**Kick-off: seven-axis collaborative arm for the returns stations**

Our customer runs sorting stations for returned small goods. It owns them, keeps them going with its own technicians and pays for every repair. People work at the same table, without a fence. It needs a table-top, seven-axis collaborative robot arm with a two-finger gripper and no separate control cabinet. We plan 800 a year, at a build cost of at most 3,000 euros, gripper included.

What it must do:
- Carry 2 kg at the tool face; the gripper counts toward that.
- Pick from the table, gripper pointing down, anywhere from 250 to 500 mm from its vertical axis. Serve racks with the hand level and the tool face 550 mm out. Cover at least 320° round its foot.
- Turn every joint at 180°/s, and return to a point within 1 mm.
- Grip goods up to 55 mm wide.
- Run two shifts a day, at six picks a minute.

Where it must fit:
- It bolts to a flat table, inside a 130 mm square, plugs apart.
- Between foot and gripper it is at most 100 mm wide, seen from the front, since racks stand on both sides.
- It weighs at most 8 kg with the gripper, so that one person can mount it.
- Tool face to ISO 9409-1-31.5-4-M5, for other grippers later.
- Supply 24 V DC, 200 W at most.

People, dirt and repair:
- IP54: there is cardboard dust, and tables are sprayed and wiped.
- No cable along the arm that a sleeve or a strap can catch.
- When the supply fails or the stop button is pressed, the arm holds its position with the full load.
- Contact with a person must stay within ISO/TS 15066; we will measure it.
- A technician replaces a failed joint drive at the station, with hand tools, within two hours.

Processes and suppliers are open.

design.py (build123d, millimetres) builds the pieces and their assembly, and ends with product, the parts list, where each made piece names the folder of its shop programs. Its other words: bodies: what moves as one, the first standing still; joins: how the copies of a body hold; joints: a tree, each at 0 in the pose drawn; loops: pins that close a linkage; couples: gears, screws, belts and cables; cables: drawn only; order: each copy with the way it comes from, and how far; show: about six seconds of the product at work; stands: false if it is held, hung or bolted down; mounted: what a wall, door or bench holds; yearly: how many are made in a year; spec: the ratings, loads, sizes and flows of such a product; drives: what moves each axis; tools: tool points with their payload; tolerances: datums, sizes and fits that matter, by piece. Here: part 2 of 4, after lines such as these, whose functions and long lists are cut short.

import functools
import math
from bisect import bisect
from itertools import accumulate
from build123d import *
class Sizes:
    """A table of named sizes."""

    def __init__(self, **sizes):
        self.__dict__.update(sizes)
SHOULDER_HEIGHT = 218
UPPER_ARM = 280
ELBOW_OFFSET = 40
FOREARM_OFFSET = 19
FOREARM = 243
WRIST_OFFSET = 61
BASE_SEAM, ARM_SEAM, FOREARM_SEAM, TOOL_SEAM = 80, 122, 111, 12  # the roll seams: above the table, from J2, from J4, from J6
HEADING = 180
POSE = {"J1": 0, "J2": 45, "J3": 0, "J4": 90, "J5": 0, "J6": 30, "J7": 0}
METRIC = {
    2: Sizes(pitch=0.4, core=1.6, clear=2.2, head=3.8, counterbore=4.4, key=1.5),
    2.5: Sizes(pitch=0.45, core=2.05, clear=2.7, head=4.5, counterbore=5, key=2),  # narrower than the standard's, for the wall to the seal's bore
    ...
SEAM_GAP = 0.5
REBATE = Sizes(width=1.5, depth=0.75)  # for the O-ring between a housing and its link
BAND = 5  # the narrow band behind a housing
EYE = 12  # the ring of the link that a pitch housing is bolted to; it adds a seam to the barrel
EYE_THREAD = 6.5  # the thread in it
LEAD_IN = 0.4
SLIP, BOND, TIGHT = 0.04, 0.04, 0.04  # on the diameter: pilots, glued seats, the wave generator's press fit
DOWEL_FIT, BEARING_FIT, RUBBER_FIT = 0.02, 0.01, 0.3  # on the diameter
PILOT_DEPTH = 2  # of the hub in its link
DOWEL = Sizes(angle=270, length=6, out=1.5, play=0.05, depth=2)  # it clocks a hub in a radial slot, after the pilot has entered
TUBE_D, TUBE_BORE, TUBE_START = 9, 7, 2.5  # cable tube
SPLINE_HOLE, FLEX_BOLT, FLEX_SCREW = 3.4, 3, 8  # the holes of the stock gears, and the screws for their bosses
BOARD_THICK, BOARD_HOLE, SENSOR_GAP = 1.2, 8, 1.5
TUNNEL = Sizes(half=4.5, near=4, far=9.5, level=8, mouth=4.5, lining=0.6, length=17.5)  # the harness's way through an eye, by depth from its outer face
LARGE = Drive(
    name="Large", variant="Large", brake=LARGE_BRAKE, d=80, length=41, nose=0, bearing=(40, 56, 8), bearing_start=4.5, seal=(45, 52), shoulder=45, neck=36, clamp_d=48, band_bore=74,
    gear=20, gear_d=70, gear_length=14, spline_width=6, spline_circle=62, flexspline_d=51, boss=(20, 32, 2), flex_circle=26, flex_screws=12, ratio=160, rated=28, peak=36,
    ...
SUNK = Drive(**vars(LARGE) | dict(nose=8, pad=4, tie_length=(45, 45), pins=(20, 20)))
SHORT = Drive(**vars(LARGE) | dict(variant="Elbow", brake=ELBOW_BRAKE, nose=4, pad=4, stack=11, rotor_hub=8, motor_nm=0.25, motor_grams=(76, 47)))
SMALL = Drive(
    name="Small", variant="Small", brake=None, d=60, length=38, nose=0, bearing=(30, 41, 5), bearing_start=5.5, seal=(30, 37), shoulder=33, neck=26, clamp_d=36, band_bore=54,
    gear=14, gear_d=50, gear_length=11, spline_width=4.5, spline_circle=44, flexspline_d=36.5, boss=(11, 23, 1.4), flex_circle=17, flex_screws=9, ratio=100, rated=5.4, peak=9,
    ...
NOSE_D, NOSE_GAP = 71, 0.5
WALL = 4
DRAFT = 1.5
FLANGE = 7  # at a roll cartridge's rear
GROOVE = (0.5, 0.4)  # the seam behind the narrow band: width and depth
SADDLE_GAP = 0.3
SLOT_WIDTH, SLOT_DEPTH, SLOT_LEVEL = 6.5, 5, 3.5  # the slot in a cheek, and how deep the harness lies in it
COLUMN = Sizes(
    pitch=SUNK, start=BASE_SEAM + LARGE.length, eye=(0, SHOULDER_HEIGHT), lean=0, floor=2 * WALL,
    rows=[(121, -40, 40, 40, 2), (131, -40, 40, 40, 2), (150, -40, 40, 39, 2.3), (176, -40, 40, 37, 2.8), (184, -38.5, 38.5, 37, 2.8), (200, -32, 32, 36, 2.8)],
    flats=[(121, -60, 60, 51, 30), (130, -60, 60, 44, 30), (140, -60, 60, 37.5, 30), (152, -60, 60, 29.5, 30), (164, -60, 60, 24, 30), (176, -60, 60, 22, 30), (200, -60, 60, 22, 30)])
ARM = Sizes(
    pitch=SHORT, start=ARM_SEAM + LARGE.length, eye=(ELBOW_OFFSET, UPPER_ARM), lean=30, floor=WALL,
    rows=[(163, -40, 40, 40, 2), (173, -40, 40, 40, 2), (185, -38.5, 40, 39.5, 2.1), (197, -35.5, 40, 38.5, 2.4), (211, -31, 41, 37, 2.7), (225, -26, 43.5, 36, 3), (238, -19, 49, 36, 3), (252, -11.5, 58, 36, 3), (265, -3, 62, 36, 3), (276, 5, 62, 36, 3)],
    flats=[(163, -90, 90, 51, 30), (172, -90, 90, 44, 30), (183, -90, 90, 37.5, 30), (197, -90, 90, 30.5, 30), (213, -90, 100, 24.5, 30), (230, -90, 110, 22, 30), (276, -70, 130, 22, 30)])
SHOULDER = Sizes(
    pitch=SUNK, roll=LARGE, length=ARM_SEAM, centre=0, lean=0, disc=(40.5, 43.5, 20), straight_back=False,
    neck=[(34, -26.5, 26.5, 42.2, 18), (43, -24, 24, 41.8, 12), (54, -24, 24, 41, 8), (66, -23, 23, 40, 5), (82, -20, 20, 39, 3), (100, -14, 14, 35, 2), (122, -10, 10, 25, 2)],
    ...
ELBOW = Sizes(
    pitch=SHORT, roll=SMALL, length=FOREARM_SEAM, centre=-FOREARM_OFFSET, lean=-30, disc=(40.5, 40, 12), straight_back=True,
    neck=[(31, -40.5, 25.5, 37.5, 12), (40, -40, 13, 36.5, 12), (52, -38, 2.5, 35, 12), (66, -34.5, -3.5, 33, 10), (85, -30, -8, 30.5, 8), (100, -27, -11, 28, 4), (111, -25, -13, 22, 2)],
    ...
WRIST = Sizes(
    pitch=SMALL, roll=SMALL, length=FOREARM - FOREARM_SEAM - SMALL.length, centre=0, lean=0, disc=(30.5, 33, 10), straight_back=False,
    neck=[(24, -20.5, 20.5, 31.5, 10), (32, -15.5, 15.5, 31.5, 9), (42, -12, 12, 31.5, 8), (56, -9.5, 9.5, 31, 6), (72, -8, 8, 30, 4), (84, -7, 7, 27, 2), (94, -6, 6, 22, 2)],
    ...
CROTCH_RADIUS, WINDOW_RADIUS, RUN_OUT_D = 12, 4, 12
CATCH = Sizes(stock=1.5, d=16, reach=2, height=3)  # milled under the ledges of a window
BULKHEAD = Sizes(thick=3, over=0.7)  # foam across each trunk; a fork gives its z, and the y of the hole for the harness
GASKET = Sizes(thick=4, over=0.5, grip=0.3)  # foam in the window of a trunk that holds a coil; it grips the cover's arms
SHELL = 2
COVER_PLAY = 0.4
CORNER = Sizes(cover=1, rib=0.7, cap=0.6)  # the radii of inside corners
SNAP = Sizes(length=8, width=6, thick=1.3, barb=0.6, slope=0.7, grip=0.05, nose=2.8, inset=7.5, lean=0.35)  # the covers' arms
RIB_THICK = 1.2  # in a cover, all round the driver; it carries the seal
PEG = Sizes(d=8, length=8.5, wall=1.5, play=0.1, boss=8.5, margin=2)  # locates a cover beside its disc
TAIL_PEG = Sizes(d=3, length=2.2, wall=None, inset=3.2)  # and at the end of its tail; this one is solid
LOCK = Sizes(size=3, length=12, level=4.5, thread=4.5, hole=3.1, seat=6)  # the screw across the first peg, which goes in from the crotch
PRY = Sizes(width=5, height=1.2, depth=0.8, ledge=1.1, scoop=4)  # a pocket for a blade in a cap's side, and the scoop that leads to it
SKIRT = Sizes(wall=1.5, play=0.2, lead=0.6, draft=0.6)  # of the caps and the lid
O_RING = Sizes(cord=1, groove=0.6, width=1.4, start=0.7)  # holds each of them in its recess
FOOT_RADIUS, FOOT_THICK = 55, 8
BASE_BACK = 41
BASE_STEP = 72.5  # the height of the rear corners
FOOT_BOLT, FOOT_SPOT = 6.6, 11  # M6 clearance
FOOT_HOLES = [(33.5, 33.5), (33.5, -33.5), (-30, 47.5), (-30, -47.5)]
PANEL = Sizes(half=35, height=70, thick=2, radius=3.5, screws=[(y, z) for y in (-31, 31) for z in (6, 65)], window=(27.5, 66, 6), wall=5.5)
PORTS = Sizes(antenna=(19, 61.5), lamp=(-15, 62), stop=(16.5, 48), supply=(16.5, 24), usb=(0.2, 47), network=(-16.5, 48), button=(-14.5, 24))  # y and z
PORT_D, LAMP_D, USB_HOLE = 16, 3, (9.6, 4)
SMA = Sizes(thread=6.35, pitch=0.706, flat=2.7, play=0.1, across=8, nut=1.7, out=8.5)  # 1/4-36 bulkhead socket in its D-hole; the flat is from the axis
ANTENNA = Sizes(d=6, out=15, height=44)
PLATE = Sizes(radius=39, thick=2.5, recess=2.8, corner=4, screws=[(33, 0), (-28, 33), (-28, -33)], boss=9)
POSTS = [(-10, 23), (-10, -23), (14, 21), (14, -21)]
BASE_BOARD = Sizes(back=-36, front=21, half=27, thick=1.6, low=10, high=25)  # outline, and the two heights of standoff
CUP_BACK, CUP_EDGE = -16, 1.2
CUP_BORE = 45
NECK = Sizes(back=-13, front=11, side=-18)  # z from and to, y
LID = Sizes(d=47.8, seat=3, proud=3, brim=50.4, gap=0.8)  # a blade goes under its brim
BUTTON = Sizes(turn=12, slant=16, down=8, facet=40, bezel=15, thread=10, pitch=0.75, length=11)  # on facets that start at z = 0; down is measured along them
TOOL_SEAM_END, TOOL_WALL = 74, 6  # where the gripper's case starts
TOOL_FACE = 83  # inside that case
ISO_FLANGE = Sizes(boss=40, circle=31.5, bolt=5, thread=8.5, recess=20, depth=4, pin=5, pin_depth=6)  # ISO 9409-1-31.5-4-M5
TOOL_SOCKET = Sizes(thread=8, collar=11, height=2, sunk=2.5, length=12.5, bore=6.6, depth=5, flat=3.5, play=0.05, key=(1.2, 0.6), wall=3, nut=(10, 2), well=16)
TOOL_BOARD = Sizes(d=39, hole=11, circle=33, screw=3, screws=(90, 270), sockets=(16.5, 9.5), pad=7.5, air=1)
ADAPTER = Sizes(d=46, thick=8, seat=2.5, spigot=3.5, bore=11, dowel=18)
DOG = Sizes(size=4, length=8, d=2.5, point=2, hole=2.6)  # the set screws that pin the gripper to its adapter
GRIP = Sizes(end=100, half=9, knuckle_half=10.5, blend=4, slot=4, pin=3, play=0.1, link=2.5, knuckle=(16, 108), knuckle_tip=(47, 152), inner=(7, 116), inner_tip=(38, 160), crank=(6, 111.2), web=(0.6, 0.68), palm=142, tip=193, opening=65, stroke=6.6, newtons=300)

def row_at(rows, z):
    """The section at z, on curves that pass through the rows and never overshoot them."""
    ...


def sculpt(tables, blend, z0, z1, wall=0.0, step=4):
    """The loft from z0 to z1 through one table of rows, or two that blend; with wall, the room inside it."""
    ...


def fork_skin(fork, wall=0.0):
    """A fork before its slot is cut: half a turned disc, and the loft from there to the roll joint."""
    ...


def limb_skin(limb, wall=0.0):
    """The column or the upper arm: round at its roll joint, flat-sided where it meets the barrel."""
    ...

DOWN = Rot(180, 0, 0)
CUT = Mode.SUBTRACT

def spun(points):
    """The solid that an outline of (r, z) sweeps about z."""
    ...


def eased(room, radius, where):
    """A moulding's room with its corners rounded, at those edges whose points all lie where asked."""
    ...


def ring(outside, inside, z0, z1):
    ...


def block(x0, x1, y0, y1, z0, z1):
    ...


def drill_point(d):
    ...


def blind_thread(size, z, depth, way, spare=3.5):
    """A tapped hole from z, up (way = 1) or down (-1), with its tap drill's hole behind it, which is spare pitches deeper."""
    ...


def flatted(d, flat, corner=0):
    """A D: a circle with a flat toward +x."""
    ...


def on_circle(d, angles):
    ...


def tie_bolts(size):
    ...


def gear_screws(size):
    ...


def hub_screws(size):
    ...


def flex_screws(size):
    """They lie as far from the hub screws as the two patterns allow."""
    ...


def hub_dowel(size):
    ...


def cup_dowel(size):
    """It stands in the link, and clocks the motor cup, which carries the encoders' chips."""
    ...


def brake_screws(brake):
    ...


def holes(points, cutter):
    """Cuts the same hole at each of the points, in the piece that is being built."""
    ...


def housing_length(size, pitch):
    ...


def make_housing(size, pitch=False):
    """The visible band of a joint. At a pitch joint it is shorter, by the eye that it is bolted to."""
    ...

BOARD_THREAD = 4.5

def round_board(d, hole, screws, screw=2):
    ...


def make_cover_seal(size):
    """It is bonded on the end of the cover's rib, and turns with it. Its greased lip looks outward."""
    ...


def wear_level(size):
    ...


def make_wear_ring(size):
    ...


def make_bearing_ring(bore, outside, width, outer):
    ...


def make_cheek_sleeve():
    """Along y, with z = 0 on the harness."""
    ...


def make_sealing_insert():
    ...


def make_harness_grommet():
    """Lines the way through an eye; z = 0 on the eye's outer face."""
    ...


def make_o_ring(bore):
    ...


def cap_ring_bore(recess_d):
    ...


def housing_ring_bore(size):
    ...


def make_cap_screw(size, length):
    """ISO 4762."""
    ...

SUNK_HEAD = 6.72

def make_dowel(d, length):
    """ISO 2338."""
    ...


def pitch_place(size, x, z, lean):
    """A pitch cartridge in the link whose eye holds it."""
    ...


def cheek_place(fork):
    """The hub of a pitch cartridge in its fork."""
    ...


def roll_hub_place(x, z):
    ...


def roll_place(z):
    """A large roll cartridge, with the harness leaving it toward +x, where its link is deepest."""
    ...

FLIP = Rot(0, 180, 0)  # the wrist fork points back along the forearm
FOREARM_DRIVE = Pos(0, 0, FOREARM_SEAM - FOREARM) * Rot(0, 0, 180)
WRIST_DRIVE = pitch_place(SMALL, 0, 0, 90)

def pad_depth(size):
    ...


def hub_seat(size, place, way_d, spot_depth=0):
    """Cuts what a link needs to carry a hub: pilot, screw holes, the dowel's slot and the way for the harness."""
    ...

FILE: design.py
def housing_seat(size, place, thick, bore_depth, pitch=False, blind=0):
    """Cuts what a link needs to carry a housing: the bore for the motor cup, the threads for the tie bolts and the dowel's hole."""
    r, z = size.sleeve_d / 2, housing_length(size, pitch)
    with Locations(place):
        add(spun([(0, z), (r + 0.3, z), (r, z + 0.3), (r, z + bore_depth), (0, z + bore_depth)]), mode=CUT)
        holes(tie_bolts(size), blind_thread(size.bolt, z, blind, 1) if blind else ring(size.bolt, 0, z, z + thick))
        holes([cup_dowel(size)], ring(size.dowel - DOWEL_FIT, 0, z, z + thick))


def seam_groove(size, place):
    with Locations(place):
        add(ring(size.d + 4, size.d - 2 * GROOVE[1], size.back, size.back + GROOVE[0]), mode=CUT)


def eye(size, place):
    """Cuts the saddle for a pitch cartridge, and adds the eye that it is bolted to, with the recess for the cover's seal."""
    seal, floor = size.cover_seal[1] / 2, wear_level(size)
    with Locations(place):
        add(ring(size.d + 2 * SADDLE_GAP, 0, -20, size.eye_face), mode=CUT)
        add(ring(size.d, 0, size.eye_face, size.back))
    housing_seat(size, place, EYE, EYE, True)
    with Locations(place):
        holes(tie_bolts(size), ring(METRIC[size.bolt].clear, 0, size.eye_face + EYE_THREAD, size.back))
        add(spun([(0, floor), (seal, floor), (seal, size.back - 0.3), (seal + 0.3, size.back), (0, size.back)]), mode=CUT)
        add(eye_notch(size), mode=CUT)
        add(tunnel(size), mode=CUT)


def eye_notch(size):
    """From the eye's outer face down into the tunnel."""
    length = 13
    with BuildPart() as notch:
        with BuildSketch(Plane.XY.offset(size.back - TUNNEL.near)):
            with Locations((0, size.sleeve_d / 2 + TUNNEL.mouth - length / 2)):
                RectangleRounded(2 * TUNNEL.half, length, 3.2)
        extrude(amount=TUNNEL.near)
    return notch.part


def tunnel(size):
    """Cored from the eye's bore into the link, so that the harness never meets the open saddle."""
    return block(-TUNNEL.half, TUNNEL.half, size.sleeve_d / 2 - 4, size.tunnel_end, size.back - TUNNEL.far, size.back - TUNNEL.near)


# ================================================================ Column and upper arm
@functools.cache
def limb_room(limb):
    """The hollow, closed by the floor of the saddle."""
    floor = pitch_place(limb.pitch, *limb.eye, limb.lean) * ring(LARGE.d + 2 * (SADDLE_GAP + limb.floor), 0, -20, limb.pitch.back + 20)
    return limb_skin(limb, WALL).cut(floor)


@functools.cache
def make_limb(limb):
    """A roll cartridge is bolted to its foot, a pitch cartridge to its eye."""
    foot = roll_place(limb.start - LARGE.length)
    with BuildPart() as casting:
        add(limb_skin(limb))
        add(limb_room(limb), mode=CUT)
        eye(limb.pitch, pitch_place(limb.pitch, *limb.eye, limb.lean))
        housing_seat(LARGE, foot, FLANGE + 1, FLANGE + 1)
        seam_groove(LARGE, foot)
    return casting.part


def make_shoulder_column():
    return make_limb(COLUMN)


def make_upper_arm():
    return make_limb(ARM)


# ================================================================ Forks, with their covers and caps
def rim(fork):
    """Where a cover's rim lies, in y."""
    return fork.pitch.half + SEAM_GAP


def slot_outline(fork):
    """All that lies on the pitch axis's side of the crotch, in x and z."""
    (_, left), (_, right) = fork.crotch[0], fork.crotch[-1]
    with BuildSketch(Plane.XZ) as slot:
        with BuildLine():
            FilletPolyline(*fork.crotch, radius=CROTCH_RADIUS)
            Polyline(fork.crotch[-1], (70, right), (70, -60), (-70, -60), (-70, left), fork.crotch[0])
        make_face()
    return slot.sketch


def tail_points(fork, inset=0.0):
    """One side of a cover's outline on the trunk: (x from the trunk's middle, z, corner radius)."""
    (x0, z0), (x1, z1), (x2, z2) = fork.tail
    slant = math.atan2(z1 - z0, x0 - x1)
    shift = inset * math.tan((math.pi / 2 - slant) / 2)
    return [(x0 - inset * math.sin(slant), z0 - inset * math.cos(slant), 0), (x1 - inset, z1 - shift, 14 + inset), (x2 - inset, z2 - inset, fork.tail_radius - inset)]


def tail_outline(fork, y, inset=0.0):
    side = tail_points(fork, inset)
    points = [(fork.centre + way * x, z, r) for way, run in ((1, side), (-1, side[::-1])) for x, z, r in run]
    with BuildSketch(Plane.XZ.offset(-y)) as tail:
        Polygon((points[0][0], -60), *[p[:2] for p in points], (points[-1][0], -60), align=None)
        for x, z, r in points[1:-1]:
            fillet(tail.vertices().sort_by_distance((x, z, 0))[0], r)
    return tail.sketch


def tail_prism(fork, y, inset):
    """What a cover is cut to, drawn in by its draft."""
    height = 25
    return Solid.make_loft([tail_outline(fork, y, inset).wire(), tail_outline(fork, y + height, inset + height * math.tan(math.radians(1))).wire()], ruled=True)


def window_outline(fork):
    with BuildSketch(Plane.XZ) as window:
        with Locations((fork.centre, sum(fork.window) / 2)):
            RectangleRounded(2 * fork.tail[1][0], fork.window[1] - fork.window[0], WINDOW_RADIUS)
    return window.sketch


def ledge(fork):
    """Where the snap arms catch, in y."""
    return rim(fork) - SNAP.length


@functools.cache
def fork_room(fork):
    """The hollow of a trunk, less the floor under the cover, the boss for its peg and the two ledges for its snap arms."""
    side, (z0, z1) = fork.tail[1][0], fork.window
    room = sculpt([fork.room], 1, fork.room[0][0], fork.room[-1][0], step=6)
    ledges = [block(fork.centre + way * side, fork.centre + way * 60, ledge(fork) - CATCH.stock, 60, z0, z1) for way in (1, -1)]
    x, z = (at + PEG.d / 2 + PEG.margin for at in fork.peg)
    return room.cut(block(-70, 70, rim(fork) - WALL, 60, 0, 130), block(-70, x, rim(fork) - PEG.boss, 60, 0, z), *ledges)


def cap_floor(fork):
    """The floor of the cap's recess, along the hub's axis."""
    return -pad_depth(fork.pitch)


def cable_slots(fork, beyond=0.5):
    """A groove in the cheek's inner face, which is open to the recess near the hub."""
    slots = []
    for end, depth in ((fork.slot, SLOT_DEPTH), (fork.cap_d / 2 - 5.5, beyond - cap_floor(fork))):
        with BuildPart() as slot:
            with BuildSketch(Plane.XY.offset(-depth)):
                with Locations((0, end / 2)):
                    SlotCenterToCenter(end, SLOT_WIDTH, rotation=90)
            extrude(amount=depth + fork.pitch.nose)
        slots.append(slot.part)
    return slots


def o_ring_groove(d, floor):
    """In a recess that opens toward -z."""
    return ring(d + 2 * O_RING.groove, 0, floor - O_RING.start - O_RING.width, floor - O_RING.start)


def o_ring_level(floor):
    return floor - O_RING.start - O_RING.width / 2


def catches(fork):
    """The middles of the four milled catches, in x and z."""
    return [(fork.centre + way * (fork.tail[1][0] + CATCH.reach - CATCH.d / 2), z) for way in (1, -1) for z in snap_stations(fork)]


def pegs(fork):
    """A cover's two pegs: their sizes, and their places on the seat, with z pointing into the cover."""
    return [(peg, Pos(x, rim(fork), z) * Rot(-90, 0, 0)) for peg, (x, z) in ((PEG, fork.peg), (TAIL_PEG, (fork.centre, fork.tail[2][1] - TAIL_PEG.inset)))]


def lock_place(fork):
    """The seat of the screw across the first peg."""
    return Pos(fork.peg[0] - PEG.d / 2 - LOCK.thread, rim(fork) - LOCK.level, fork.peg[1]) * Rot(0, -90, 0)


def lock_seat(fork):
    """The flat that this screw's head bears on."""
    with BuildSketch() as seat:
        if fork.lock_run:
            with Locations((-fork.lock_run / 2, 0)):
                SlotCenterToCenter(fork.lock_run, LOCK.seat)
        else:
            Circle(LOCK.seat / 2)
    return seat.sketch


def run_out(fork):
    """In x and z. Here the neck falls away so steeply that the wall would end in a feather."""
    return fork.centre + fork.tail[1][0], fork.run_out


def pry_level(fork):
    """The floor of the pocket in a cap's side, in y."""
    radius, half, full = fork.disc
    return round(PRY.ledge + PRY.height - half * (1 - (fork.cap_d / 2 / radius) ** 2) ** (1 / full), 1)


def pry_pocket(fork, beyond=1):
    r = fork.cap_d / 2 - SKIRT.play
    return block(-PRY.width / 2, PRY.width / 2, pry_level(fork), pry_level(fork) - PRY.height, PRY.depth - r, -r - beyond)


CHEEK_WAY = 14
FOREARM_THREAD = 6  # blind, for one tie bolt of J5 ends under the cover's seat
FOREARM_BORE = 10.6  # for the cup and driver of J5; it ends short of the hole for the cover's peg


@functools.cache
def make_fork(fork):
    """Trunk and driven cheek in one casting; the other cheek is a cover, so that the fork goes on from the side."""
    size, cheek, floor = fork.pitch, cheek_place(fork), cap_floor(fork)
    with BuildPart() as casting:
        add(fork_skin(fork))
        add(fork_room(fork), mode=CUT)
        extrude(Pos(0, -size.half, 0) * slot_outline(fork), 80, dir=(0, 1, 0), mode=CUT)
        extrude(tail_outline(fork, rim(fork)), 30, dir=(0, 1, 0), mode=CUT)
        extrude(Pos(0, rim(fork), 0) * window_outline(fork), SNAP.length + CATCH.stock, dir=(0, -1, 0), mode=CUT)
        with Locations(*[Pos(x, ledge(fork), z) * Rot(90, 0, 0) for x, z in catches(fork)]):
            add(ring(CATCH.d, 0, 0, CATCH.height), mode=CUT)
        hub_seat(size, cheek, CHEEK_WAY)
        with Locations(cheek):
            if size.nose:
                add(ring(NOSE_D + 2 * NOSE_GAP, 0, 0, size.nose), mode=CUT)
            for slot in cable_slots(fork):
                add(slot, mode=CUT)
            add(ring(fork.cap_d, 0, -25, floor), mode=CUT)
            add(o_ring_groove(fork.cap_d, floor), mode=CUT)
        with BuildSketch(Plane.XZ.offset(-pry_level(fork))):
            with Locations((0, -fork.cap_d / 2)):
                SlotOverall(2 * PRY.scoop, PRY.width, rotation=90)
        extrude(amount=10, mode=CUT)
        for peg, place in pegs(fork):
            add(place * ring(peg.d, 0, -peg.length - 0.5, 0), mode=CUT)
        extrude(lock_place(fork) * lock_seat(fork), 20, mode=CUT)
        add(lock_place(fork) * ring(LOCK.size, 0, -LOCK.thread - 1, 0), mode=CUT)
        if fork.run_out:
            with BuildSketch(Plane.XZ.offset(-rim(fork))):
                with Locations(run_out(fork)):
                    Circle(RUN_OUT_D / 2)
            extrude(amount=-10, mode=CUT)
        if fork is WRIST:
            housing_seat(fork.roll, FLIP * FOREARM_DRIVE, FLANGE + 1, FOREARM_BORE, blind=FOREARM_THREAD)
            seam_groove(fork.roll, FLIP * FOREARM_DRIVE)
        else:
            hub_seat(fork.roll, roll_hub_place(fork.centre, fork.length), fork.roll.way_d, 3)
    return casting.part


def snap_stations(fork):
    return fork.window[0] + SNAP.inset, fork.window[1] - SNAP.inset


def snap_catch(fork):
    """Where a barb's ramp starts, in y."""
    return ledge(fork) + SNAP.grip + (COVER_PLAY - SNAP.lean) * SNAP.slope


def snap_arms(fork):
    """Four arms that carry on a cover's skirt. Each barb has a ramp of 35 degrees, which draws the cover down and lets go when the cover is prised."""
    x, top, edge = fork.tail[1][0] - COVER_PLAY, rim(fork) + 1, fork.tail[1][0]
    catch, crest = snap_catch(fork), ledge(fork) + SNAP.grip - SNAP.barb * SNAP.slope
    tip, back, barb = ledge(fork) - SNAP.nose, x - SNAP.thick, edge + SNAP.barb
    side = [(x - 0.05, top), (x, rim(fork)), (x + SNAP.lean, catch), (barb, crest), (barb - 0.02, crest - 0.3), (x - 0.1, tip), (back + 0.3, tip), (back, top)]
    arms = []
    for z in snap_stations(fork):
        front = [(top, z - SNAP.width / 2), (top, z + SNAP.width / 2), (tip, z + SNAP.width / 2 - 0.2), (tip, z - SNAP.width / 2 + 0.2)]
        taper = Solid.extrude(Face(Wire.make_polygon([(-60, y, w) for y, w in front])), (120, 0, 0))
        for way in (1, -1):
            face = Face(Wire.make_polygon([(fork.centre + way * u, y, z - SNAP.width) for u, y in side]))
            arms.append(Solid.extrude(face, (0, 0, 2 * SNAP.width)) & taper)
    return arms


@functools.cache
def cover_outside(fork):
    return (fork_skin(fork) & tail_prism(fork, rim(fork), COVER_PLAY)).solid()


def ribs(fork):
    """What stands in a cover, with draft: the rib for the seal, and the two pegs, which reach below the rim."""
    size, height, draft = fork.pitch, 24, math.tan(math.radians(1.2))
    r, foot, lean = size.rib_d / 2, size.back + SEAM_GAP, height * draft
    shapes = [pitch_place(size, 0, 0, 45) * spun([(r - RIB_THICK, foot), (r, foot, 0.3), (r + lean, foot + height), (r - RIB_THICK - lean, foot + height)])]
    for peg, place in pegs(fork):
        r, low = (peg.d - PEG.play) / 2, peg.length * draft
        mouth, root = (r - peg.wall + low, r - peg.wall - lean) if peg.wall else (0, 0)
        shapes.append(place * spun([(mouth, -peg.length), (r - low, -peg.length, 0.4), (r + lean, height), (root, height)]))
    return shapes


def peg_feet(fork):
    return [shape & block(-99, 99, 0, rim(fork), -99, 199) for shape in ribs(fork)[1:]]


def lock_hole(fork, beyond=0):
    """Across the first peg."""
    return lock_place(fork) * ring(LOCK.hole, 0, -LOCK.thread - PEG.d - 1, beyond)


@functools.cache
def cover_room(fork):
    """Rounded where the skirt and the rib meet the shell. The wrist's rib is short and carries little."""
    def at_root(p):
        return p.Y > rim(fork) and abs(math.hypot(p.X, p.Z) - fork.pitch.rib_d / 2) < 2

    room = (fork_skin(fork, SHELL) & tail_prism(fork, rim(fork) - 1, COVER_PLAY + SHELL - 0.3)).solid()
    room = eased(room, CORNER.cover, lambda p: p.Y > rim(fork) - 0.99).cut(*ribs(fork))
    *in_pegs, hollow = room.solids().sort_by(SortBy.VOLUME)
    return room if fork is WRIST else Compound([eased(hollow, CORNER.rib, at_root), *in_pegs])


def bulkhead_section(fork):
    return row_at(fork.room, fork.bulkhead[0] + BULKHEAD.thick / 2)


def bulkhead_hole(fork):
    """In the fork."""
    (x0, x1, *_), (z, y) = bulkhead_section(fork), fork.bulkhead
    return round((x0 + x1) / 2, 1), y, z


@functools.cache
def make_bulkhead(fork):
    """Holds the harness, and keeps what enters the crotch from the roll joint. Drawn before it is squeezed into the trunk."""
    (x0, x1, half, _), (x, y, _) = bulkhead_section(fork), bulkhead_hole(fork)
    with BuildPart() as foam:
        with BuildSketch():
            with Locations((x, 0)):
                Ellipse((x1 - x0) / 2 + BULKHEAD.over, half + BULKHEAD.over)
            with Locations((x, rim(fork) - WALL + BULKHEAD.over)):
                Rectangle(LARGE.d, LARGE.d, align=(Align.CENTER, Align.MIN), mode=CUT)
            with Locations((x, y)):
                Circle(TUBE_BORE / 2, mode=CUT)
        extrude(amount=BULKHEAD.thick)
    return foam.part


@functools.cache
def make_gasket(fork):
    """Stuck under a cover's tail, it plugs the window behind the bulkhead. Drawn before it is squeezed into the window."""
    side, (z0, z1) = fork.tail[1][0], fork.window
    notch = COVER_PLAY + SNAP.thick - GASKET.grip
    with BuildPart() as foam:
        with BuildSketch():
            with Locations((fork.centre, (z0 + z1) / 2)):
                RectangleRounded(2 * (side + GASKET.over), z1 - z0 + 2 * GASKET.over, WINDOW_RADIUS + GASKET.over)
            with Locations(*[(fork.centre + way * side, z) for way in (1, -1) for z in snap_stations(fork)]):
                RectangleRounded(2 * notch, SNAP.width - 2 * GASKET.grip, GASKET.over, mode=CUT)
        extrude(amount=GASKET.thick)
    return foam.part


def gasket_place(fork):
    return Pos(0, rim(fork), 0) * Rot(90, 0, 0)


@functools.cache
def make_cover(fork):
    """The idle cheek, over the driver. Two pegs locate it; a screw across the one beside the disc locks it, and snap arms draw the tail down."""
    with BuildPart() as cover:
        add(cover_outside(fork))
        add(cover_room(fork), mode=CUT)
        add(snap_arms(fork) + peg_feet(fork))
        add(lock_hole(fork), mode=CUT)
    return cover.part


def cap_parting(fork):
    """Along the hub's axis: a cap is widest under the ledge of its pocket, and drafted both ways from there."""
    return pry_level(fork) - PRY.height + fork.pitch.middle


def skirt_outline(fork, height):
    """The outside of a cap's skirt, with its lead-in for the O-ring."""
    floor, parting, draft = cap_floor(fork), cap_parting(fork), math.tan(math.radians(SKIRT.draft))
    r, lead, top = fork.cap_d / 2 - SKIRT.play, floor - SKIRT.lead, floor - height
    widest = r + (lead - parting) * draft
    return [(0, floor), (r - 0.45, floor), (r, lead), (widest, parting), (widest - (parting - top) * draft, top), (0, top)]


def skirt_room(d, z, way, height):
    r = d / 2 - SKIRT.play - SKIRT.wall
    return [(0, z - way), (r, z - way), (r - height * math.tan(math.radians(1)), z + way * height), (0, z + way * height)]


@functools.cache
def cap_outside(fork):
    return (fork_skin(fork) & (cheek_place(fork) * spun(skirt_outline(fork, 16)))).solid()

@functools.cache
def cap_room(fork):
    room = (fork_skin(fork, SKIRT.wall) & (cheek_place(fork) * spun(skirt_room(fork.cap_d, cap_floor(fork), -1, 16)))).solid()
    return eased(room, CORNER.cap, lambda p: p.Y < cap_floor(fork) - fork.pitch.middle)


@functools.cache
def make_cap(fork):
    """Over the hub screws in the driven cheek. An O-ring holds it, and a blade in the pocket in its side lifts it out."""
    with BuildPart() as cap:
        add(cap_outside(fork))
        add(cap_room(fork), mode=CUT)
        add(pry_pocket(fork), mode=CUT)
    return cap.part


# ================================================================ Wrist and tool flange
CUP = Pos(-WRIST_OFFSET, 0, 0)
LID_SEAT = CUP_BACK + LID.seat


def button_place(way):
    """On one of the two slanted facets, with z pointing out of it."""
    return CUP * Rot(0, 0, way * BUTTON.turn) * Pos(0, way * SMALL.d / 2, 0) * Rot(-way * (90 + BUTTON.slant), 0, 0) * Pos(0, way * BUTTON.down, 0)


def wrist_neck():
    """From the cup to the saddle, drafted to both sides."""
    taper = math.tan(math.radians(DRAFT))
    half = [(y, abs(y) * taper) for y in (NECK.side, 0, SMALL.half - SEAM_GAP)]
    with BuildPart() as neck:
        with BuildSketch(Plane.YZ.offset(-WRIST_OFFSET)):
            Polygon(*[(y, NECK.back + d) for y, d in half], *[(y, NECK.front - d) for y, d in half[::-1]], align=None)
        extrude(amount=WRIST_OFFSET - SMALL.d / 2 + 8)
    return neck.part


@functools.cache
def make_wrist_bracket():
    """The eye for J6 and, beside it, the cup that carries the hub of J7."""
    with BuildPart() as bracket:
        with Locations(CUP):
            add(spun([(0, CUP_BACK), (SMALL.d / 2, CUP_BACK, CUP_EDGE), (SMALL.d / 2, TOOL_SEAM), (0, TOOL_SEAM)]))
        with Locations(button_place(1), button_place(-1)):
            Box(BUTTON.facet, BUTTON.facet, 10, align=(Align.CENTER, Align.CENTER, Align.MIN), mode=CUT)
        add(wrist_neck())
        eye(SMALL, WRIST_DRIVE)
        with Locations(CUP):
            add(ring(CUP_BORE, 0, CUP_BACK, TOOL_SEAM - pad_depth(SMALL)), mode=CUT)
            add(ring(LID.d, 0, CUP_BACK, LID_SEAT), mode=CUT)
            add(o_ring_groove(LID.d, LID_SEAT), mode=CUT)
        hub_seat(SMALL, roll_hub_place(-WRIST_OFFSET, TOOL_SEAM), CHEEK_WAY)
        with Locations(button_place(1), button_place(-1)):
            add(ring(BUTTON.thread, 0, -BUTTON.length, 0), mode=CUT)
    return bracket.part


LID_BRIM = CUP_BACK - LID.gap


def lid_outside():
    r, brim, top = LID.d / 2 - SKIRT.play, LID.brim / 2, CUP_BACK - LID.proud
    return [(0, LID_SEAT), (r - 0.45, LID_SEAT), (r - 0.03, LID_SEAT - SKIRT.lead), (r, LID_BRIM), (brim, LID_BRIM), (brim - 0.05, top, 0.8), (0, top)]


def lid_room():
    *wall, corner, middle = skirt_room(LID.d, LID_SEAT, -1, LID.seat + LID.proud - SHELL)
    return [*wall, (*corner, 0.3), middle]


@functools.cache
def make_wrist_lid():
    with BuildPart() as lid:
        add(spun(lid_outside()))
        add(spun(lid_room()), mode=CUT)
    return lid.part


TOOL_START = TOOL_SEAM + SMALL.length
TOOL_FLOOR = TOOL_SEAM_END - TOOL_WALL
TOOL_ROOM = SMALL.d - 6
SOCKET_SEAT = TOOL_FACE - ISO_FLANGE.depth - TOOL_SOCKET.sunk
NUT_SEAT = SOCKET_SEAT - TOOL_SOCKET.wall
TOOL_HOLES = on_circle(ISO_FLANGE.circle, (45, 135, 225, 315))
TOOL_PIN = (ISO_FLANGE.circle / 2, 0)
TOOL_BOARD_SCREWS = on_circle(TOOL_BOARD.circle, TOOL_BOARD.screws)


def flange_outside():
    r, boss, seam = SMALL.d / 2, ISO_FLANGE.boss / 2, TOOL_START + BAND
    return [(r, TOOL_START, 0.3), (r, seam), (r - GROOVE[1], seam), (r - GROOVE[1], seam + GROOVE[0]), (r, seam + GROOVE[0]), (r, TOOL_SEAM_END, 0.3), (boss, TOOL_SEAM_END), (boss, TOOL_FACE, LEAD_IN)]


def flange_inside():
    recess, collar, way, well, pilot = ISO_FLANGE.recess / 2, TOOL_SOCKET.collar / 2 + 1, TOOL_SOCKET.flat, TOOL_SOCKET.well / 2, SMALL.sleeve_d / 2
    floor, wall = TOOL_FACE - ISO_FLANGE.depth, TOOL_START + BAND + 0.5
    return [(recess, TOOL_FACE, 0.3), (recess, floor), (collar, floor), (collar, SOCKET_SEAT), (way, SOCKET_SEAT), (way, NUT_SEAT), (well, NUT_SEAT), (well, TOOL_FLOOR),
            (pilot, TOOL_FLOOR), (pilot, TOOL_FLOOR - 1), (TOOL_ROOM / 2, TOOL_FLOOR - 1), (TOOL_ROOM / 2, wall), (pilot, wall), (pilot, TOOL_START, 0.3)]


def board_relief():
    """The tool board stands on two pads; the rest of the floor lies clear of its copper."""
    with BuildSketch(Plane.XY.offset(TOOL_FLOOR)) as relief:
        Circle(SMALL.sleeve_d / 2)
        with Locations(*TOOL_BOARD_SCREWS):
            Circle(TOOL_BOARD.pad / 2, mode=CUT)
        fillet([corner for corner in relief.vertices() if abs(corner.Y) > TOOL_BOARD.circle / 2], 3.2)
    return relief.sketch


def socket_hole():
    """Its flat looks toward the pin hole."""
    return flatted(TOOL_SOCKET.thread + 2 * TOOL_SOCKET.play, TOOL_SOCKET.flat + TOOL_SOCKET.play, 1.6)


@functools.cache
def make_tool_flange():
    """The holes of the tool face are blind."""
    r, floor = ISO_FLANGE.pin / 2, TOOL_FACE - ISO_FLANGE.pin_depth
    with BuildPart() as flange:
        add(spun(flange_outside() + flange_inside()))
        extrude(board_relief(), TOOL_BOARD.air, mode=CUT)
        extrude(Pos(0, 0, NUT_SEAT) * socket_hole(), TOOL_SOCKET.wall, mode=CUT)
        holes(tie_bolts(SMALL), ring(SMALL.bolt, 0, TOOL_START, TOOL_START + FLANGE))
        holes([cup_dowel(SMALL)], ring(SMALL.dowel - DOWEL_FIT, 0, TOOL_START, TOOL_START + FLANGE))
        holes(TOOL_HOLES, blind_thread(ISO_FLANGE.bolt, TOOL_FACE, ISO_FLANGE.thread, -1))
        holes([TOOL_PIN], spun([(0, TOOL_FACE), (r, TOOL_FACE), (r, floor), (0, floor - drill_point(2 * r))]))
        holes(TOOL_BOARD_SCREWS, blind_thread(TOOL_BOARD.screw, TOOL_FLOOR, BOARD_THREAD + 1, 1))
    return flange.part


@functools.cache
def make_tool_board():
    with BuildPart() as board:
        extrude(round_board(TOOL_BOARD.d, TOOL_BOARD.hole, TOOL_BOARD_SCREWS, TOOL_BOARD.screw), BOARD_THICK)
    return board.part


@functools.cache
def make_teach_button():
    r = BUTTON.bezel / 2
    with BuildPart() as button:
        add(spun([(0, -BUTTON.length), (BUTTON.thread / 2, -BUTTON.length), (BUTTON.thread / 2, 0), (r, 0), (r, 1.5, 0.6), (4.6, 1.5), (4.6, 1), (3.8, 1), (3.8, 1.5), (0, 1.5)]))
    return button.part


@functools.cache
def make_tool_socket():
    """Its key lies on the side of its flat."""
    r, collar, bore, top = TOOL_SOCKET.thread / 2, TOOL_SOCKET.collar / 2, TOOL_SOCKET.bore / 2, TOOL_SOCKET.height
    width, height = TOOL_SOCKET.key
    with BuildPart() as socket:
        add(spun([(0, -TOOL_SOCKET.length), (r, -TOOL_SOCKET.length), (r, 0), (collar, 0), (collar, top, 0.3), (bore, top, 0.4), (bore, top - TOOL_SOCKET.depth), (0, top - TOOL_SOCKET.depth)]))
        add(block(bore - height, TOOL_SOCKET.flat, -width / 2, width / 2, top - TOOL_SOCKET.depth, top - 1))
        add(block(TOOL_SOCKET.flat, collar, -r, r, -TOOL_SOCKET.length, 0), mode=CUT)
    return socket.part


# ================================================================ Base
PANEL_INSIDE = PANEL.thick - BASE_BACK
PLATE_UNDER = PLATE.recess - PLATE.thick
POWER_BOARD_Z = PLATE_UNDER + BASE_BOARD.low
CONTROLLER_Z = POWER_BOARD_Z + BASE_BOARD.thick + BASE_BOARD.high
PLATE_THREAD = 7
PANEL_FACE = Plane((-BASE_BACK, 0, 0), x_dir=(0, 1, 0), z_dir=(1, 0, 0))  # its x and y are the base's y and z


def u_outline(radius, back, z, corner=0):
    """Round in front, square behind."""
    with BuildSketch(Plane.XY.offset(z)) as u:
        with BuildLine():
            ThreePointArc((0, -radius), (radius, 0), (0, radius))
            Polyline((0, radius), (-back, radius), (-back, -radius), (0, -radius))
        make_face()
        if corner:
            fillet(u.vertices().group_by(Axis.X)[0], corner)
    return u.sketch


def arch(half, height, radius):
    """An opening in the back of the base, round at its top corners and open below."""
    with BuildSketch(PANEL_FACE) as opening:
        with Locations((0, height / 2 - 10)):
            RectangleRounded(2 * half, height + 20, radius)
    return opening.sketch


def foot_top(y):
    """The foot thins toward both sides by its draft."""
    return FOOT_THICK + 0.5 - abs(y) * math.tan(math.radians(1))


def base_body(back=BASE_BACK, below=0, above=0):
    """The outside of the base, with the stock that its faces are given."""
    r = LARGE.d / 2
    with BuildPart() as body:
        with BuildSketch(Plane.YZ):
            Polygon((-60, -below), (60, -below), (60, foot_top(60)), (0, foot_top(0)), (-60, foot_top(60)), align=None)
        extrude(amount=70, both=True)
        extrude(u_outline(FOOT_RADIUS, back, -below), 20, mode=Mode.INTERSECT)
        extrude(u_outline(r, back, 0), BASE_SEAM + above)
        with BuildSketch(Plane.XZ):
            with BuildLine():
                ThreePointArc((r - 0.5, BASE_SEAM), (r + 3, BASE_STEP + 2.5), (r + 11, BASE_STEP + 0.3))
                Polyline((r + 11, BASE_STEP + 0.3), (70, BASE_STEP - 0.5), (70, 90), (r - 0.5, 90), (r - 0.5, BASE_SEAM))
            make_face()
        revolve(axis=Axis.Z, mode=CUT)
    return body.part


@functools.cache
def base_room():
    r, back = LARGE.d / 2 - WALL, -PANEL_INSIDE - PANEL.wall
    with BuildPart() as room:
        extrude(u_outline(r, back, 0, 3), BASE_STEP - 4)
        add(ring(2 * back - 1, 0, 0, BASE_SEAM - pad_depth(LARGE) - 1.5))
        for x, y in PLATE.screws:
            add(Pos(x, y) * ring(PLATE.boss, 0, 0, PLATE_THREAD + 7), mode=CUT)
            add(block(x, 45, -PLATE.boss / 2, PLATE.boss / 2, 0, PLATE_THREAD + 7) if x > 0 else block(x + PLATE.boss / 2, -45, y, math.copysign(45, y), 0, PLATE_THREAD + 7), mode=CUT)
    return room.part


def panel_seat():
    return arch(PANEL.half + 0.2, PANEL.height + 0.2, PANEL.radius)


def plate_seat():
    return u_outline(PLATE.radius + 0.2, -PANEL_INSIDE, 0, PLATE.corner)


SPOT_LEVEL = FOOT_THICK - 0.7
PANEL_THREAD = PANEL.wall - 0.5


@functools.cache
def make_base():
    with BuildPart() as base:
        add(base_body())
        add(base_room(), mode=CUT)
        extrude(arch(*PANEL.window), PANEL.thick + PANEL.wall + 1, mode=CUT)
        extrude(panel_seat(), PANEL.thick, mode=CUT)
        extrude(plate_seat(), PLATE.recess, mode=CUT)
        hub_seat(LARGE, roll_hub_place(0, BASE_SEAM), LARGE.way_d, 3)
        holes(FOOT_HOLES, ring(FOOT_BOLT, 0, 0, FOOT_THICK + 1))
        holes(FOOT_HOLES, ring(FOOT_SPOT, 0, SPOT_LEVEL, FOOT_THICK + 1))
        holes(PLATE.screws, blind_thread(3, PLATE.recess, PLATE_THREAD, 1))
        with Locations(PANEL_FACE):
            holes(PANEL.screws, blind_thread(3, PANEL.thick, PANEL_THREAD, 1))
    return base.part


STANDOFF_D = 4.2


@functools.cache
def make_bottom_plate():
    r = METRIC[3].clear / 2
    with BuildPart() as plate:
        extrude(u_outline(PLATE.radius, -PANEL_INSIDE - 0.2, 0, PLATE.corner), PLATE.thick)
        holes(POSTS, ring(STANDOFF_D, 0, 0, PLATE.thick))
        holes(PLATE.screws, spun([(0, 0), (SUNK_HEAD / 2, 0), (r, SUNK_HEAD / 2 - r), (r, PLATE.thick), (0, PLATE.thick)]))
    return plate.part


def panel_holes():
    """The round holes of the panel: (y, z, diameter)."""
    ports = [(*PORTS.supply, PORT_D), (*PORTS.stop, PORT_D), (*PORTS.network, PORT_D), (*PORTS.button, PORT_D), (*PORTS.lamp, LAMP_D)]
    return ports + [(y, z, METRIC[3].clear) for y, z in PANEL.screws]


@functools.cache
def make_panel():
    antenna_hole = flatted(SMA.thread + 2 * SMA.play, SMA.flat + SMA.play)
    with BuildPart() as panel:
        with BuildSketch():
            with Locations((0, PANEL.height / 2 + 0.1)):
                RectangleRounded(2 * PANEL.half, PANEL.height - 0.2, PANEL.radius)
            for y, z, d in panel_holes():
                with Locations((y, z)):
                    Circle(d / 2, mode=CUT)
            with Locations(PORTS.antenna):
                add(antenna_hole, mode=CUT)
            with Locations(PORTS.usb):
                RectangleRounded(*USB_HOLE, 1.5, mode=CUT)
        extrude(amount=PANEL.thick)
    return panel.part


@functools.cache
def make_base_board():
    """The power board; the controller has the same outline."""
    with BuildPart() as board:
        with BuildSketch():
            with Locations(((BASE_BOARD.back + BASE_BOARD.front) / 2, 0)):
                RectangleRounded(BASE_BOARD.front - BASE_BOARD.back, 2 * BASE_BOARD.half, 2)
            with Locations(*POSTS):
                Circle(1.6, mode=CUT)
        extrude(amount=BASE_BOARD.thick)
    return board.part


def hexagon(across, z0, z1):
    with BuildPart() as bar:
        with BuildSketch(Plane.XY.offset(z0)):
            RegularPolygon(across / 2, 6, major_radius=False)
        extrude(amount=z1 - z0)
    return bar.part


@functools.cache
def make_standoff():
    with BuildPart() as standoff:
        add(ring(STANDOFF_D, 3, 0, BASE_BOARD.low))
    return standoff.part


@functools.cache
def make_board_spacer():
    with BuildPart() as spacer:
        add(hexagon(5, 0, BASE_BOARD.high))
        add(ring(3, 0, -6, 0))
        add(ring(3, 0, BASE_BOARD.high - 7, BASE_BOARD.high), mode=CUT)
    return spacer.part


# The panel's fittings stand with z = 0 on its outside and z pointing into the base.
@functools.cache
def make_round_socket(pins):
    with BuildPart() as socket:
        add(spun([(0, 13), (PORT_D / 2 - 0.1, 13), (PORT_D / 2 - 0.1, 0), (9, 0), (9, -1.5, 0.4), (7.5, -1.5), (7.5, -2.5), (6, -2.5), (6, 5), (0, 5)]))
        with PolarLocations(3, pins):
            add(ring(1.5, 0, -1, 5))
    return socket.part


@functools.cache
def make_power_button():
    with BuildPart() as button:
        add(spun([(0, 20), (PORT_D / 2 - 0.1, 20), (PORT_D / 2 - 0.1, 0), (9, 0), (9, -1.5, 0.6), (6.6, -1.5), (6.6, -1), (6, -1), (6, -1.5), (0, -1.5)]))
    return button.part


@functools.cache
def make_panel_nut(thread, across, thick):
    with BuildPart() as nut:
        add(hexagon(across, 0, thick))
        add(ring(thread, 0, 0, thick), mode=CUT)
    return nut.part


@functools.cache
def make_antenna_socket():
    with BuildPart() as socket:
        add(ring(SMA.thread, 0, -SMA.out, 9))
        add(block(SMA.flat, SMA.thread, -SMA.thread, SMA.thread, -SMA.out, PANEL.thick), mode=CUT)
        add(hexagon(SMA.across, PANEL.thick, PANEL.thick + 2))
    return socket.part


ANTENNA_FOOT = -SMA.nut - 0.5


@functools.cache
def make_antenna():
    """Screwed on its socket until it bears on the socket's end, clear of the nut, with the whip turned up."""
    r, out, bore = ANTENNA.d / 2, -ANTENNA.out, SMA.thread / 2
    with BuildPart() as antenna:
        add(spun([(0, out - r), (r + 0.3, out - r, 0.8), (r + 0.3, -10), (r + 1.2, -9), (r + 1.2, ANTENNA_FOOT), (bore, ANTENNA_FOOT), (bore, -SMA.out), (0, -SMA.out)]))
        with Locations(Pos(0, 0, out + 0.5) * Rot(-90, 0, 0)):
            add(spun([(0, 0), (r, 0), (r, 0.55 * ANTENNA.height), (0.7 * r, 0.85 * ANTENNA.height), (0.35 * r, ANTENNA.height), (0, ANTENNA.height)]))
    return antenna.part


@functools.cache
def make_lamp():
    with BuildPart() as lamp:
        add(spun([(0, -1), (LAMP_D / 2 + 0.5, -1, 0.5), (LAMP_D / 2 + 0.5, 0), (LAMP_D / 2 - 0.1, 0), (LAMP_D / 2 - 0.1, 7), (0, 7)]))
    return lamp.part


@functools.cache
def make_usb_socket():
    with BuildPart() as socket:
        with BuildSketch():
            RectangleRounded(USB_HOLE[0] - 0.2, USB_HOLE[1] - 0.2, 1.4)
        extrude(amount=11)
        with BuildSketch():
            RectangleRounded(USB_HOLE[0] + 1.6, USB_HOLE[1] + 1.2, 1.8)
        extrude(amount=-0.6)
        with BuildSketch(Plane.XY.offset(-0.6)):
            RectangleRounded(8.4, 2.6, 1.2)
        extrude(amount=7, mode=CUT)
    return socket.part


# ================================================================ Gripper, bought as a unit
def side_view(points, half, radius=0.0):
    """An outline in y and z, half thick to each side."""
    with BuildPart() as plate:
        with BuildSketch(Plane.YZ) as shape:
            Polygon(*points, align=None)
            if radius:
                fillet(shape.vertices(), radius)
        extrude(amount=half, both=True)
    return plate.part


def bar(a, b, width, x0, x1):
    with BuildPart() as link:
        with BuildSketch(Plane.YZ.offset(x0)):
            with Locations(((a[0] + b[0]) / 2, (a[1] + b[1]) / 2)):
                SlotCenterToCenter(math.dist(a, b), width, rotation=math.degrees(math.atan2(b[1] - a[1], b[0] - a[0])))
        extrude(amount=x1 - x0)
    return link.part


def pin(at, d, half):
    return Pos(0, *at) * Rot(0, 90, 0) * ring(d, 0, -half, half)


def both_sides(point):
    return [point, (-point[0], point[1])]


ADAPTER_TOP = TOOL_FACE + ADAPTER.thick
SET_SCREW_Z = TOOL_FACE + ADAPTER.thick / 2
DOG_FLOOR = ADAPTER.d / 2 - DOG.point
DOWEL_FOOT = TOOL_FACE - ISO_FLANGE.pin_depth + 1
ROD_D = 6
PALM_SCREWS = Sizes(size=2.5, z=103, pitch=30, floor=6.3)  # two heads on each side, sunk in the palm's root


def across(way):
    """Along the set screws."""
    return Pos(0, 0, SET_SCREW_Z) * Rot(-90 * way, 0, 0)


@functools.cache
def make_gripper_adapter():
    r, spigot, bore = (ADAPTER.d - SLIP) / 2, (ISO_FLANGE.recess - SLIP) / 2, ADAPTER.bore / 2
    with BuildPart() as adapter:
        add(spun([(bore, TOOL_FACE - ADAPTER.spigot), (spigot, TOOL_FACE - ADAPTER.spigot, LEAD_IN), (spigot, TOOL_FACE), (r, TOOL_FACE), (r, ADAPTER_TOP, LEAD_IN), (bore, ADAPTER_TOP, LEAD_IN)]))
        holes(TOOL_HOLES, ring(METRIC[5].clear, 0, TOOL_FACE, GRIP.end))
        holes(TOOL_HOLES, ring(METRIC[5].head + 0.5, 0, TOOL_FACE + ADAPTER.seat, GRIP.end))
        holes([TOOL_PIN], ring(ISO_FLANGE.pin - DOWEL_FIT, 0, TOOL_FACE, GRIP.end))
        holes([across(1), across(-1)], ring(DOG.hole, 0, DOG_FLOOR, ADAPTER.d))
    return adapter.part


@functools.cache
def make_gripper_plug():
    """Fixed under the case: it enters the tool socket as the gripper slides over its dowel."""
    shoulder = SOCKET_SEAT + TOOL_SOCKET.height + 0.3
    r, nose, tip = ADAPTER.bore / 2 - 1, (TOOL_SOCKET.bore - GRIP.play) / 2, shoulder - TOOL_SOCKET.depth
    width, height = TOOL_SOCKET.key
    with BuildPart() as plug:
        add(spun([(0, tip), (nose, tip, LEAD_IN), (nose, shoulder), (r, shoulder, LEAD_IN), (r, ADAPTER_TOP), (0, ADAPTER_TOP)]))
        add(block(nose - height - GRIP.play, r, -width / 2 - GRIP.play, width / 2 + GRIP.play, tip, shoulder), mode=CUT)
    return plug.part


@functools.cache
def make_gripper_body():
    """The case of the linear servo, with the palm that carries the pivots."""
    r, start, hole, head = SMALL.d / 2, TOOL_SEAM_END + 0.2, GRIP.pin + GRIP.play, make_cap_screw(PALM_SCREWS.size, 1)
    with BuildPart() as body:
        add(spun([(ADAPTER.d / 2, start, LEAD_IN), (r, start, 0.3), (r, GRIP.end, 1.2), (0, GRIP.end), (0, ADAPTER_TOP), (ADAPTER.d / 2, ADAPTER_TOP)]))
        holes([TOOL_PIN], ring(ISO_FLANGE.pin + SLIP, 0, ADAPTER_TOP, DOWEL_FOOT + ADAPTER.dowel + 0.5))
        with BuildSketch(Plane.XZ):  # the palm blends into the case
            with Locations((0, GRIP.end + GRIP.blend / 2)):
                Rectangle(2 * (GRIP.half + GRIP.blend), GRIP.blend)
            with Locations((0, GRIP.end + GRIP.blend)), GridLocations(2 * (GRIP.half + GRIP.blend), 0, 2, 1):
                Circle(GRIP.blend, mode=CUT)
        extrude(amount=20, both=True)
        add(side_view([(-22, GRIP.end - 2), (22, GRIP.end - 2), (21, 112), (13, 120), (13, GRIP.palm), (-13, GRIP.palm), (-13, 120), (-21, 112)], GRIP.half, 1.5))
        add(side_view([(-26, GRIP.end + 0.5), (26, GRIP.end + 0.5), (26, 126), (12.5, 126), (10.5, 114.3), (-10.5, 114.3), (-12.5, 126), (-26, 126)], GRIP.slot), mode=CUT)
        add(ring(ROD_D + GRIP.play, 0, ADAPTER_TOP + 2, 130), mode=CUT)
        for at in both_sides(GRIP.knuckle) + both_sides(GRIP.inner):
            add(pin(at, hole, GRIP.half), mode=CUT)
        for way in (1, -1):
            add(across(way) * ring(DOG.size, 0, DOG_FLOOR, r), mode=CUT)
            add(block(-0.2, 0.2, way * (r - 0.4), way * (r + 1), TOOL_SEAM_END, GRIP.end), mode=CUT)
            with Locations(Pos(way * PALM_SCREWS.floor, 0, PALM_SCREWS.z) * Rot(0, 90 * way, 0)), GridLocations(0, PALM_SCREWS.pitch, 1, 2):
                add(ring(METRIC[PALM_SCREWS.size].head + 1, 0, 0, 10), mode=CUT)
                add(head)
    return body.part


@functools.cache
def make_gripper_rod():
    """The servo's rod, with the cross head that works both knuckles."""
    y, z = GRIP.crank
    with BuildPart() as rod:
        add(ring(ROD_D, 0, z - 11, z + 15))
        for x0, x1 in ((2.1, GRIP.slot - 0.1), (0.1 - GRIP.slot, -2.1)):
            add(bar((-y, z), (y, z), 5, x0, x1))
        for at in both_sides(GRIP.crank):
            add(pin(at, 2, GRIP.slot - 0.1))
    return rod.part


@functools.cache
def make_gripper_knuckle():
    (y, z), (tip_y, tip_z), web = GRIP.knuckle, GRIP.knuckle_tip, GRIP.slot - 0.1
    along = [(b - a) / math.dist(GRIP.knuckle, GRIP.crank) for a, b in zip(GRIP.knuckle, GRIP.crank)]
    slot = [tuple(c + u * d for c, u in zip(GRIP.crank, along)) for d in (-0.8, 0.2)]
    with BuildPart() as knuckle:
        add(side_view([(tip_y - 5, z + 1), (tip_y + 8, z + 1), (tip_y + 8, tip_z + 4), (tip_y, tip_z + 4), (tip_y - 5, tip_z - 2)], GRIP.knuckle_half, 1))
        add(pin(GRIP.knuckle_tip, 9, GRIP.knuckle_half))
        add(block(-GRIP.slot, GRIP.slot, tip_y - 6, tip_y + 6, tip_z - 5, tip_z + 6), mode=CUT)
        add(pin(GRIP.knuckle_tip, GRIP.pin + GRIP.play, GRIP.knuckle_half), mode=CUT)
        add(bar(GRIP.knuckle, (tip_y - 2, z + 5), 7, -web, web))
        add(bar((y + 8, z + 2), (tip_y - 3, z + 30), 4, -web, web))
        add(bar(GRIP.knuckle, GRIP.crank, 4.4, -2, 2))
        add(bar(*slot, 2 + GRIP.play, -2, 2), mode=CUT)
        add(pin(GRIP.knuckle, GRIP.pin, GRIP.half))
    return knuckle.part


@functools.cache
def make_gripper_link():
    inside = GRIP.half + GRIP.play
    with BuildPart() as link:
        for x0, x1 in ((inside, inside + GRIP.link), (-inside - GRIP.link, -inside)):
            add(bar(GRIP.inner, GRIP.inner_tip, 6.5, x0, x1))
        for at in (GRIP.inner, GRIP.inner_tip):
            add(pin(at, GRIP.pin, inside))
        add(bar(*[[a + (b - a) * share for a, b in zip(GRIP.inner, GRIP.inner_tip)] for share in GRIP.web], 4, -inside, inside))
    return link.part


PAD_THICK, PAD_START = 1.5, 170
FINGER_SCREWS = Sizes(size=2.5, z=174, pitch=9, floor=1.8)  # two heads, sunk in the back of each finger


@functools.cache
def make_gripper_finger():
    face, (y, z) = GRIP.opening / 2 + PAD_THICK, GRIP.inner_tip
    head = make_cap_screw(FINGER_SCREWS.size, 1)
    with BuildPart() as finger:
        add(side_view([(face, z - 3), (y + 2, z - 4), (y + 6, z - 1.5), (y + 9, z - 1), (y + 8, z + 8), (face + 4, z + 15), (face + 3.5, GRIP.tip), (face, GRIP.tip)], GRIP.half))
        add(bar(GRIP.knuckle_tip, (y + 4, z + 2), 7, 0.1 - GRIP.slot, GRIP.slot - 0.1))
        add(pin(GRIP.knuckle_tip, GRIP.pin, GRIP.knuckle_half))
        add(pin(GRIP.inner_tip, GRIP.pin + GRIP.play, GRIP.half), mode=CUT)
        with Locations(Pos(0, face + FINGER_SCREWS.floor, FINGER_SCREWS.z) * Rot(-90, 0, 0)), GridLocations(FINGER_SCREWS.pitch, 0, 2, 1):
            add(ring(METRIC[FINGER_SCREWS.size].head + 1, 0, 0, 10), mode=CUT)
            add(head)
    return finger.part


@functools.cache
def make_finger_pad():
    with BuildPart() as pad:
        add(block(0.5 - GRIP.half, GRIP.half - 0.5, GRIP.opening / 2, GRIP.opening / 2 + PAD_THICK, PAD_START, GRIP.tip))
    return pad.part


def link_frames():
    frames = [Rot(0, 0, HEADING)]
    steps = [Pos(), Pos(0, 0, SHOULDER_HEIGHT), Pos(), Pos(ELBOW_OFFSET, 0, UPPER_ARM), Pos(-FOREARM_OFFSET, 0, FOREARM), Pos(), Pos(-WRIST_OFFSET, 0, 0)]
    for k, (step, angle) in enumerate(zip(steps, POSE.values())):
        frames.append(frames[-1] * step * (Rot(0, angle, 0) if k % 2 else Rot(0, 0, angle)))
    return frames


LINK = link_frames()
LINK_NAMES = ["base", "column", "shoulder fork", "upper arm", "elbow fork", "wrist fork", "wrist", "flange"]
FORK_PLACE = {SHOULDER: LINK[2], ELBOW: LINK[4], WRIST: LINK[5] * FLIP}


def cartridge(number, size, holder, place, carrier, hub_place, row=180):
    """holder: the link that the housing is bolted to; carrier: the link on the hub. row: how the harness lies in the hub, so that it is untwisted at mid travel."""
    hub = LINK[carrier] * hub_place
    return Sizes(name=f"J{number}", number=number, size=size, holder=holder, at=LINK[holder] * place, carrier=carrier, hub=hub, row=hub * Rot(0, 0, row), brake=bool(size.brake), pitch=number % 2 == 0)


J1, J2, J3, J4, J5, J6, J7 = JOINTS = [
    cartridge(1, LARGE, 1, roll_place(BASE_SEAM), 0, roll_hub_place(0, BASE_SEAM)),
    cartridge(2, SUNK, 1, pitch_place(SUNK, *COLUMN.eye, COLUMN.lean), 2, cheek_place(SHOULDER)),
    cartridge(3, LARGE, 3, roll_place(ARM_SEAM), 2, roll_hub_place(0, ARM_SEAM)),
    cartridge(4, SHORT, 3, pitch_place(SHORT, *ARM.eye, ARM.lean), 4, cheek_place(ELBOW)),
    cartridge(5, SMALL, 5, FOREARM_DRIVE, 4, roll_hub_place(-FOREARM_OFFSET, FOREARM_SEAM), 90),
    cartridge(6, SMALL, 6, WRIST_DRIVE, 5, FLIP * cheek_place(WRIST)),
    cartridge(7, SMALL, 7, Pos(0, 0, TOOL_SEAM), 6, roll_hub_place(-WRIST_OFFSET, TOOL_SEAM), -90),
]
LOWER, UPPER, LONG, PITCHES = JOINTS[:4], JOINTS[4:], JOINTS[:3], JOINTS[1::2]
BACK = LINK[0] * Location(PANEL_FACE)
HANDS = [LINK[7], LINK[7] * Rot(0, 0, 180)]
TOOL_BOARD_PLACE = LINK[7] * Pos(0, 0, TOOL_FLOOR) * DOWN


def up(z):
    return Pos(0, 0, z)


def port(name):
    return BACK * Pos(*getattr(PORTS, name))


def screws(place, points, z, size, length, turn=Pos()):
    return [place * Pos(x, y, z) * turn * make_cap_screw(size, length) for x, y in points]


def output_bearing(joint, outer):
    return (joint.at if outer else joint.hub) * up(joint.size.bearing_start) * make_bearing_ring(*joint.size.bearing, outer)


def each(joints, copies):
    return [copy for joint in joints for copy in copies(joint, joint.size)]


def placed_tie_bolts(joint, size):
    return screws(joint.at, tie_bolts(size), size.tie_seat, size.bolt, size.tie_length[joint.pitch], DOWN)


def placed_gear_screws(joint, size):
    return screws(joint.at, gear_screws(size), size.flange_end, size.bolt, size.gear_screw)


def placed_flex_screws(joint, size):
    return screws(joint.hub, flex_screws(size), size.boss_end, FLEX_BOLT, FLEX_SCREW)


def placed_hub_screws(joint, size):
    return screws(joint.hub, hub_screws(size), -pad_depth(size), size.hub_bolt, size.hub_screw, DOWN)


def placed_brake_screws(joint, size):
    return screws(joint.at, brake_screws(size.brake), size.wall_end + size.brake.seat, size.brake.bolt, size.brake.screw)


def placed_housing_ring(joint):
    return joint.at * up(housing_length(joint.size, joint.pitch) - REBATE.depth / 2) * make_o_ring(housing_ring_bore(joint.size))

def placed_dowel(joint):
    return joint.hub * Pos(*hub_dowel(joint.size), -PILOT_DEPTH - DOWEL.out) * make_dowel(joint.size.dowel, DOWEL.length)


def placed_cup_dowel(joint):
    return joint.at * Pos(*cup_dowel(joint.size), joint.size.cup_start + 0.2) * make_dowel(joint.size.dowel, joint.size.pins[joint.pitch])


if __name__ == "__main__":
    assembly = Compound(children=[
        LINK[0] * make_base(),  # Base-1
        LINK[1] * make_shoulder_column(),  # Shoulder column-1
        FORK_PLACE[SHOULDER] * make_fork(SHOULDER),  # Shoulder fork-1
        LINK[3] * make_upper_arm(),  # Upper arm-1
        FORK_PLACE[ELBOW] * make_fork(ELBOW),  # Elbow fork-1
        FORK_PLACE[WRIST] * make_fork(WRIST),  # Wrist fork-1
        LINK[6] * make_wrist_bracket(),  # Wrist bracket-1
        LINK[7] * make_tool_flange(),  # Tool flange-1
        FORK_PLACE[SHOULDER] * make_cover(SHOULDER),  # Shoulder cover-1
        FORK_PLACE[ELBOW] * make_cover(ELBOW),  # Elbow cover-1
        FORK_PLACE[WRIST] * make_cover(WRIST),  # Wrist cover-1
        FORK_PLACE[SHOULDER] * make_cap(SHOULDER),  # Shoulder cap-1
        FORK_PLACE[ELBOW] * make_cap(ELBOW),  # Elbow cap-1
        FORK_PLACE[WRIST] * make_cap(WRIST),  # Wrist cap-1
        LINK[6] * CUP * make_wrist_lid(),  # Wrist lid-1
        *[j.hub * up(o_ring_level(-pad_depth(j.size))) * make_o_ring(cap_ring_bore(SHOULDER.cap_d)) for j in (J2, J4)],  # Large cap O-ring
        J6.hub * up(o_ring_level(-pad_depth(SMALL))) * make_o_ring(cap_ring_bore(WRIST.cap_d)),  # Small cap O-ring-1
        LINK[6] * CUP * up(o_ring_level(LID_SEAT)) * make_o_ring(cap_ring_bore(LID.d)),  # Lid O-ring-1
        *[placed_housing_ring(j) for j in LOWER],  # Large housing O-ring
        *[placed_housing_ring(j) for j in UPPER],  # Small housing O-ring
        *[j.hub * up(j.size.nose) * make_cover_seal(LARGE) for j in (J2, J4)],  # Large cover seal
        J6.hub * make_cover_seal(SMALL),  # Small cover seal-1
        *[j.at * up(wear_level(j.size)) * make_wear_ring(LARGE) for j in (J2, J4)],  # Large wear ring
        J6.at * up(wear_level(SMALL)) * make_wear_ring(SMALL),  # Small wear ring-1
        *[place * lock_place(fork) * make_cap_screw(LOCK.size, LOCK.length) for fork, place in FORK_PLACE.items()],  # Cover screw
        *[j.hub * Pos(0, j.size.bolt_circle / 2 - 1, -SLOT_LEVEL) * make_cheek_sleeve() for j in PITCHES],  # Cheek sleeve
        *[placed_cup_dowel(j) for j in LONG],  # Large flange dowel
        placed_cup_dowel(J4),  # Large eye dowel-1
        *[placed_cup_dowel(j) for j in (J5, J7)],  # Small flange dowel
        placed_cup_dowel(J6),  # Small eye dowel-1
        *[j.at * Pos(0, j.size.sleeve_d / 2 + TUNNEL.mouth, j.size.back) * make_harness_grommet() for j in PITCHES],  # Harness grommet
        FORK_PLACE[SHOULDER] * up(SHOULDER.bulkhead[0]) * make_bulkhead(SHOULDER),  # Shoulder bulkhead-1
        FORK_PLACE[ELBOW] * up(ELBOW.bulkhead[0]) * make_bulkhead(ELBOW),  # Elbow bulkhead-1
        FORK_PLACE[WRIST] * up(WRIST.bulkhead[0]) * make_bulkhead(WRIST),  # Wrist bulkhead-1
        FORK_PLACE[SHOULDER] * gasket_place(SHOULDER) * make_gasket(SHOULDER),  # Shoulder cover gasket-1
        FORK_PLACE[ELBOW] * gasket_place(ELBOW) * make_gasket(ELBOW),  # Elbow cover gasket-1
        *[place * Pos(*bulkhead_hole(fork)) * make_sealing_insert() for fork, place in FORK_PLACE.items()],  # Bulkhead grommet
        *[j.at * make_housing(LARGE) for j in (J1, J3)],  # Large roll housing
        J2.at * make_housing(SUNK, True),  # Shoulder housing-1
        J4.at * make_housing(SHORT, True),  # Large pitch housing-1
        *[j.at * make_housing(SMALL) for j in (J5, J7)],  # Small roll housing
        J6.at * make_housing(SMALL, True),  # Small pitch housing-1
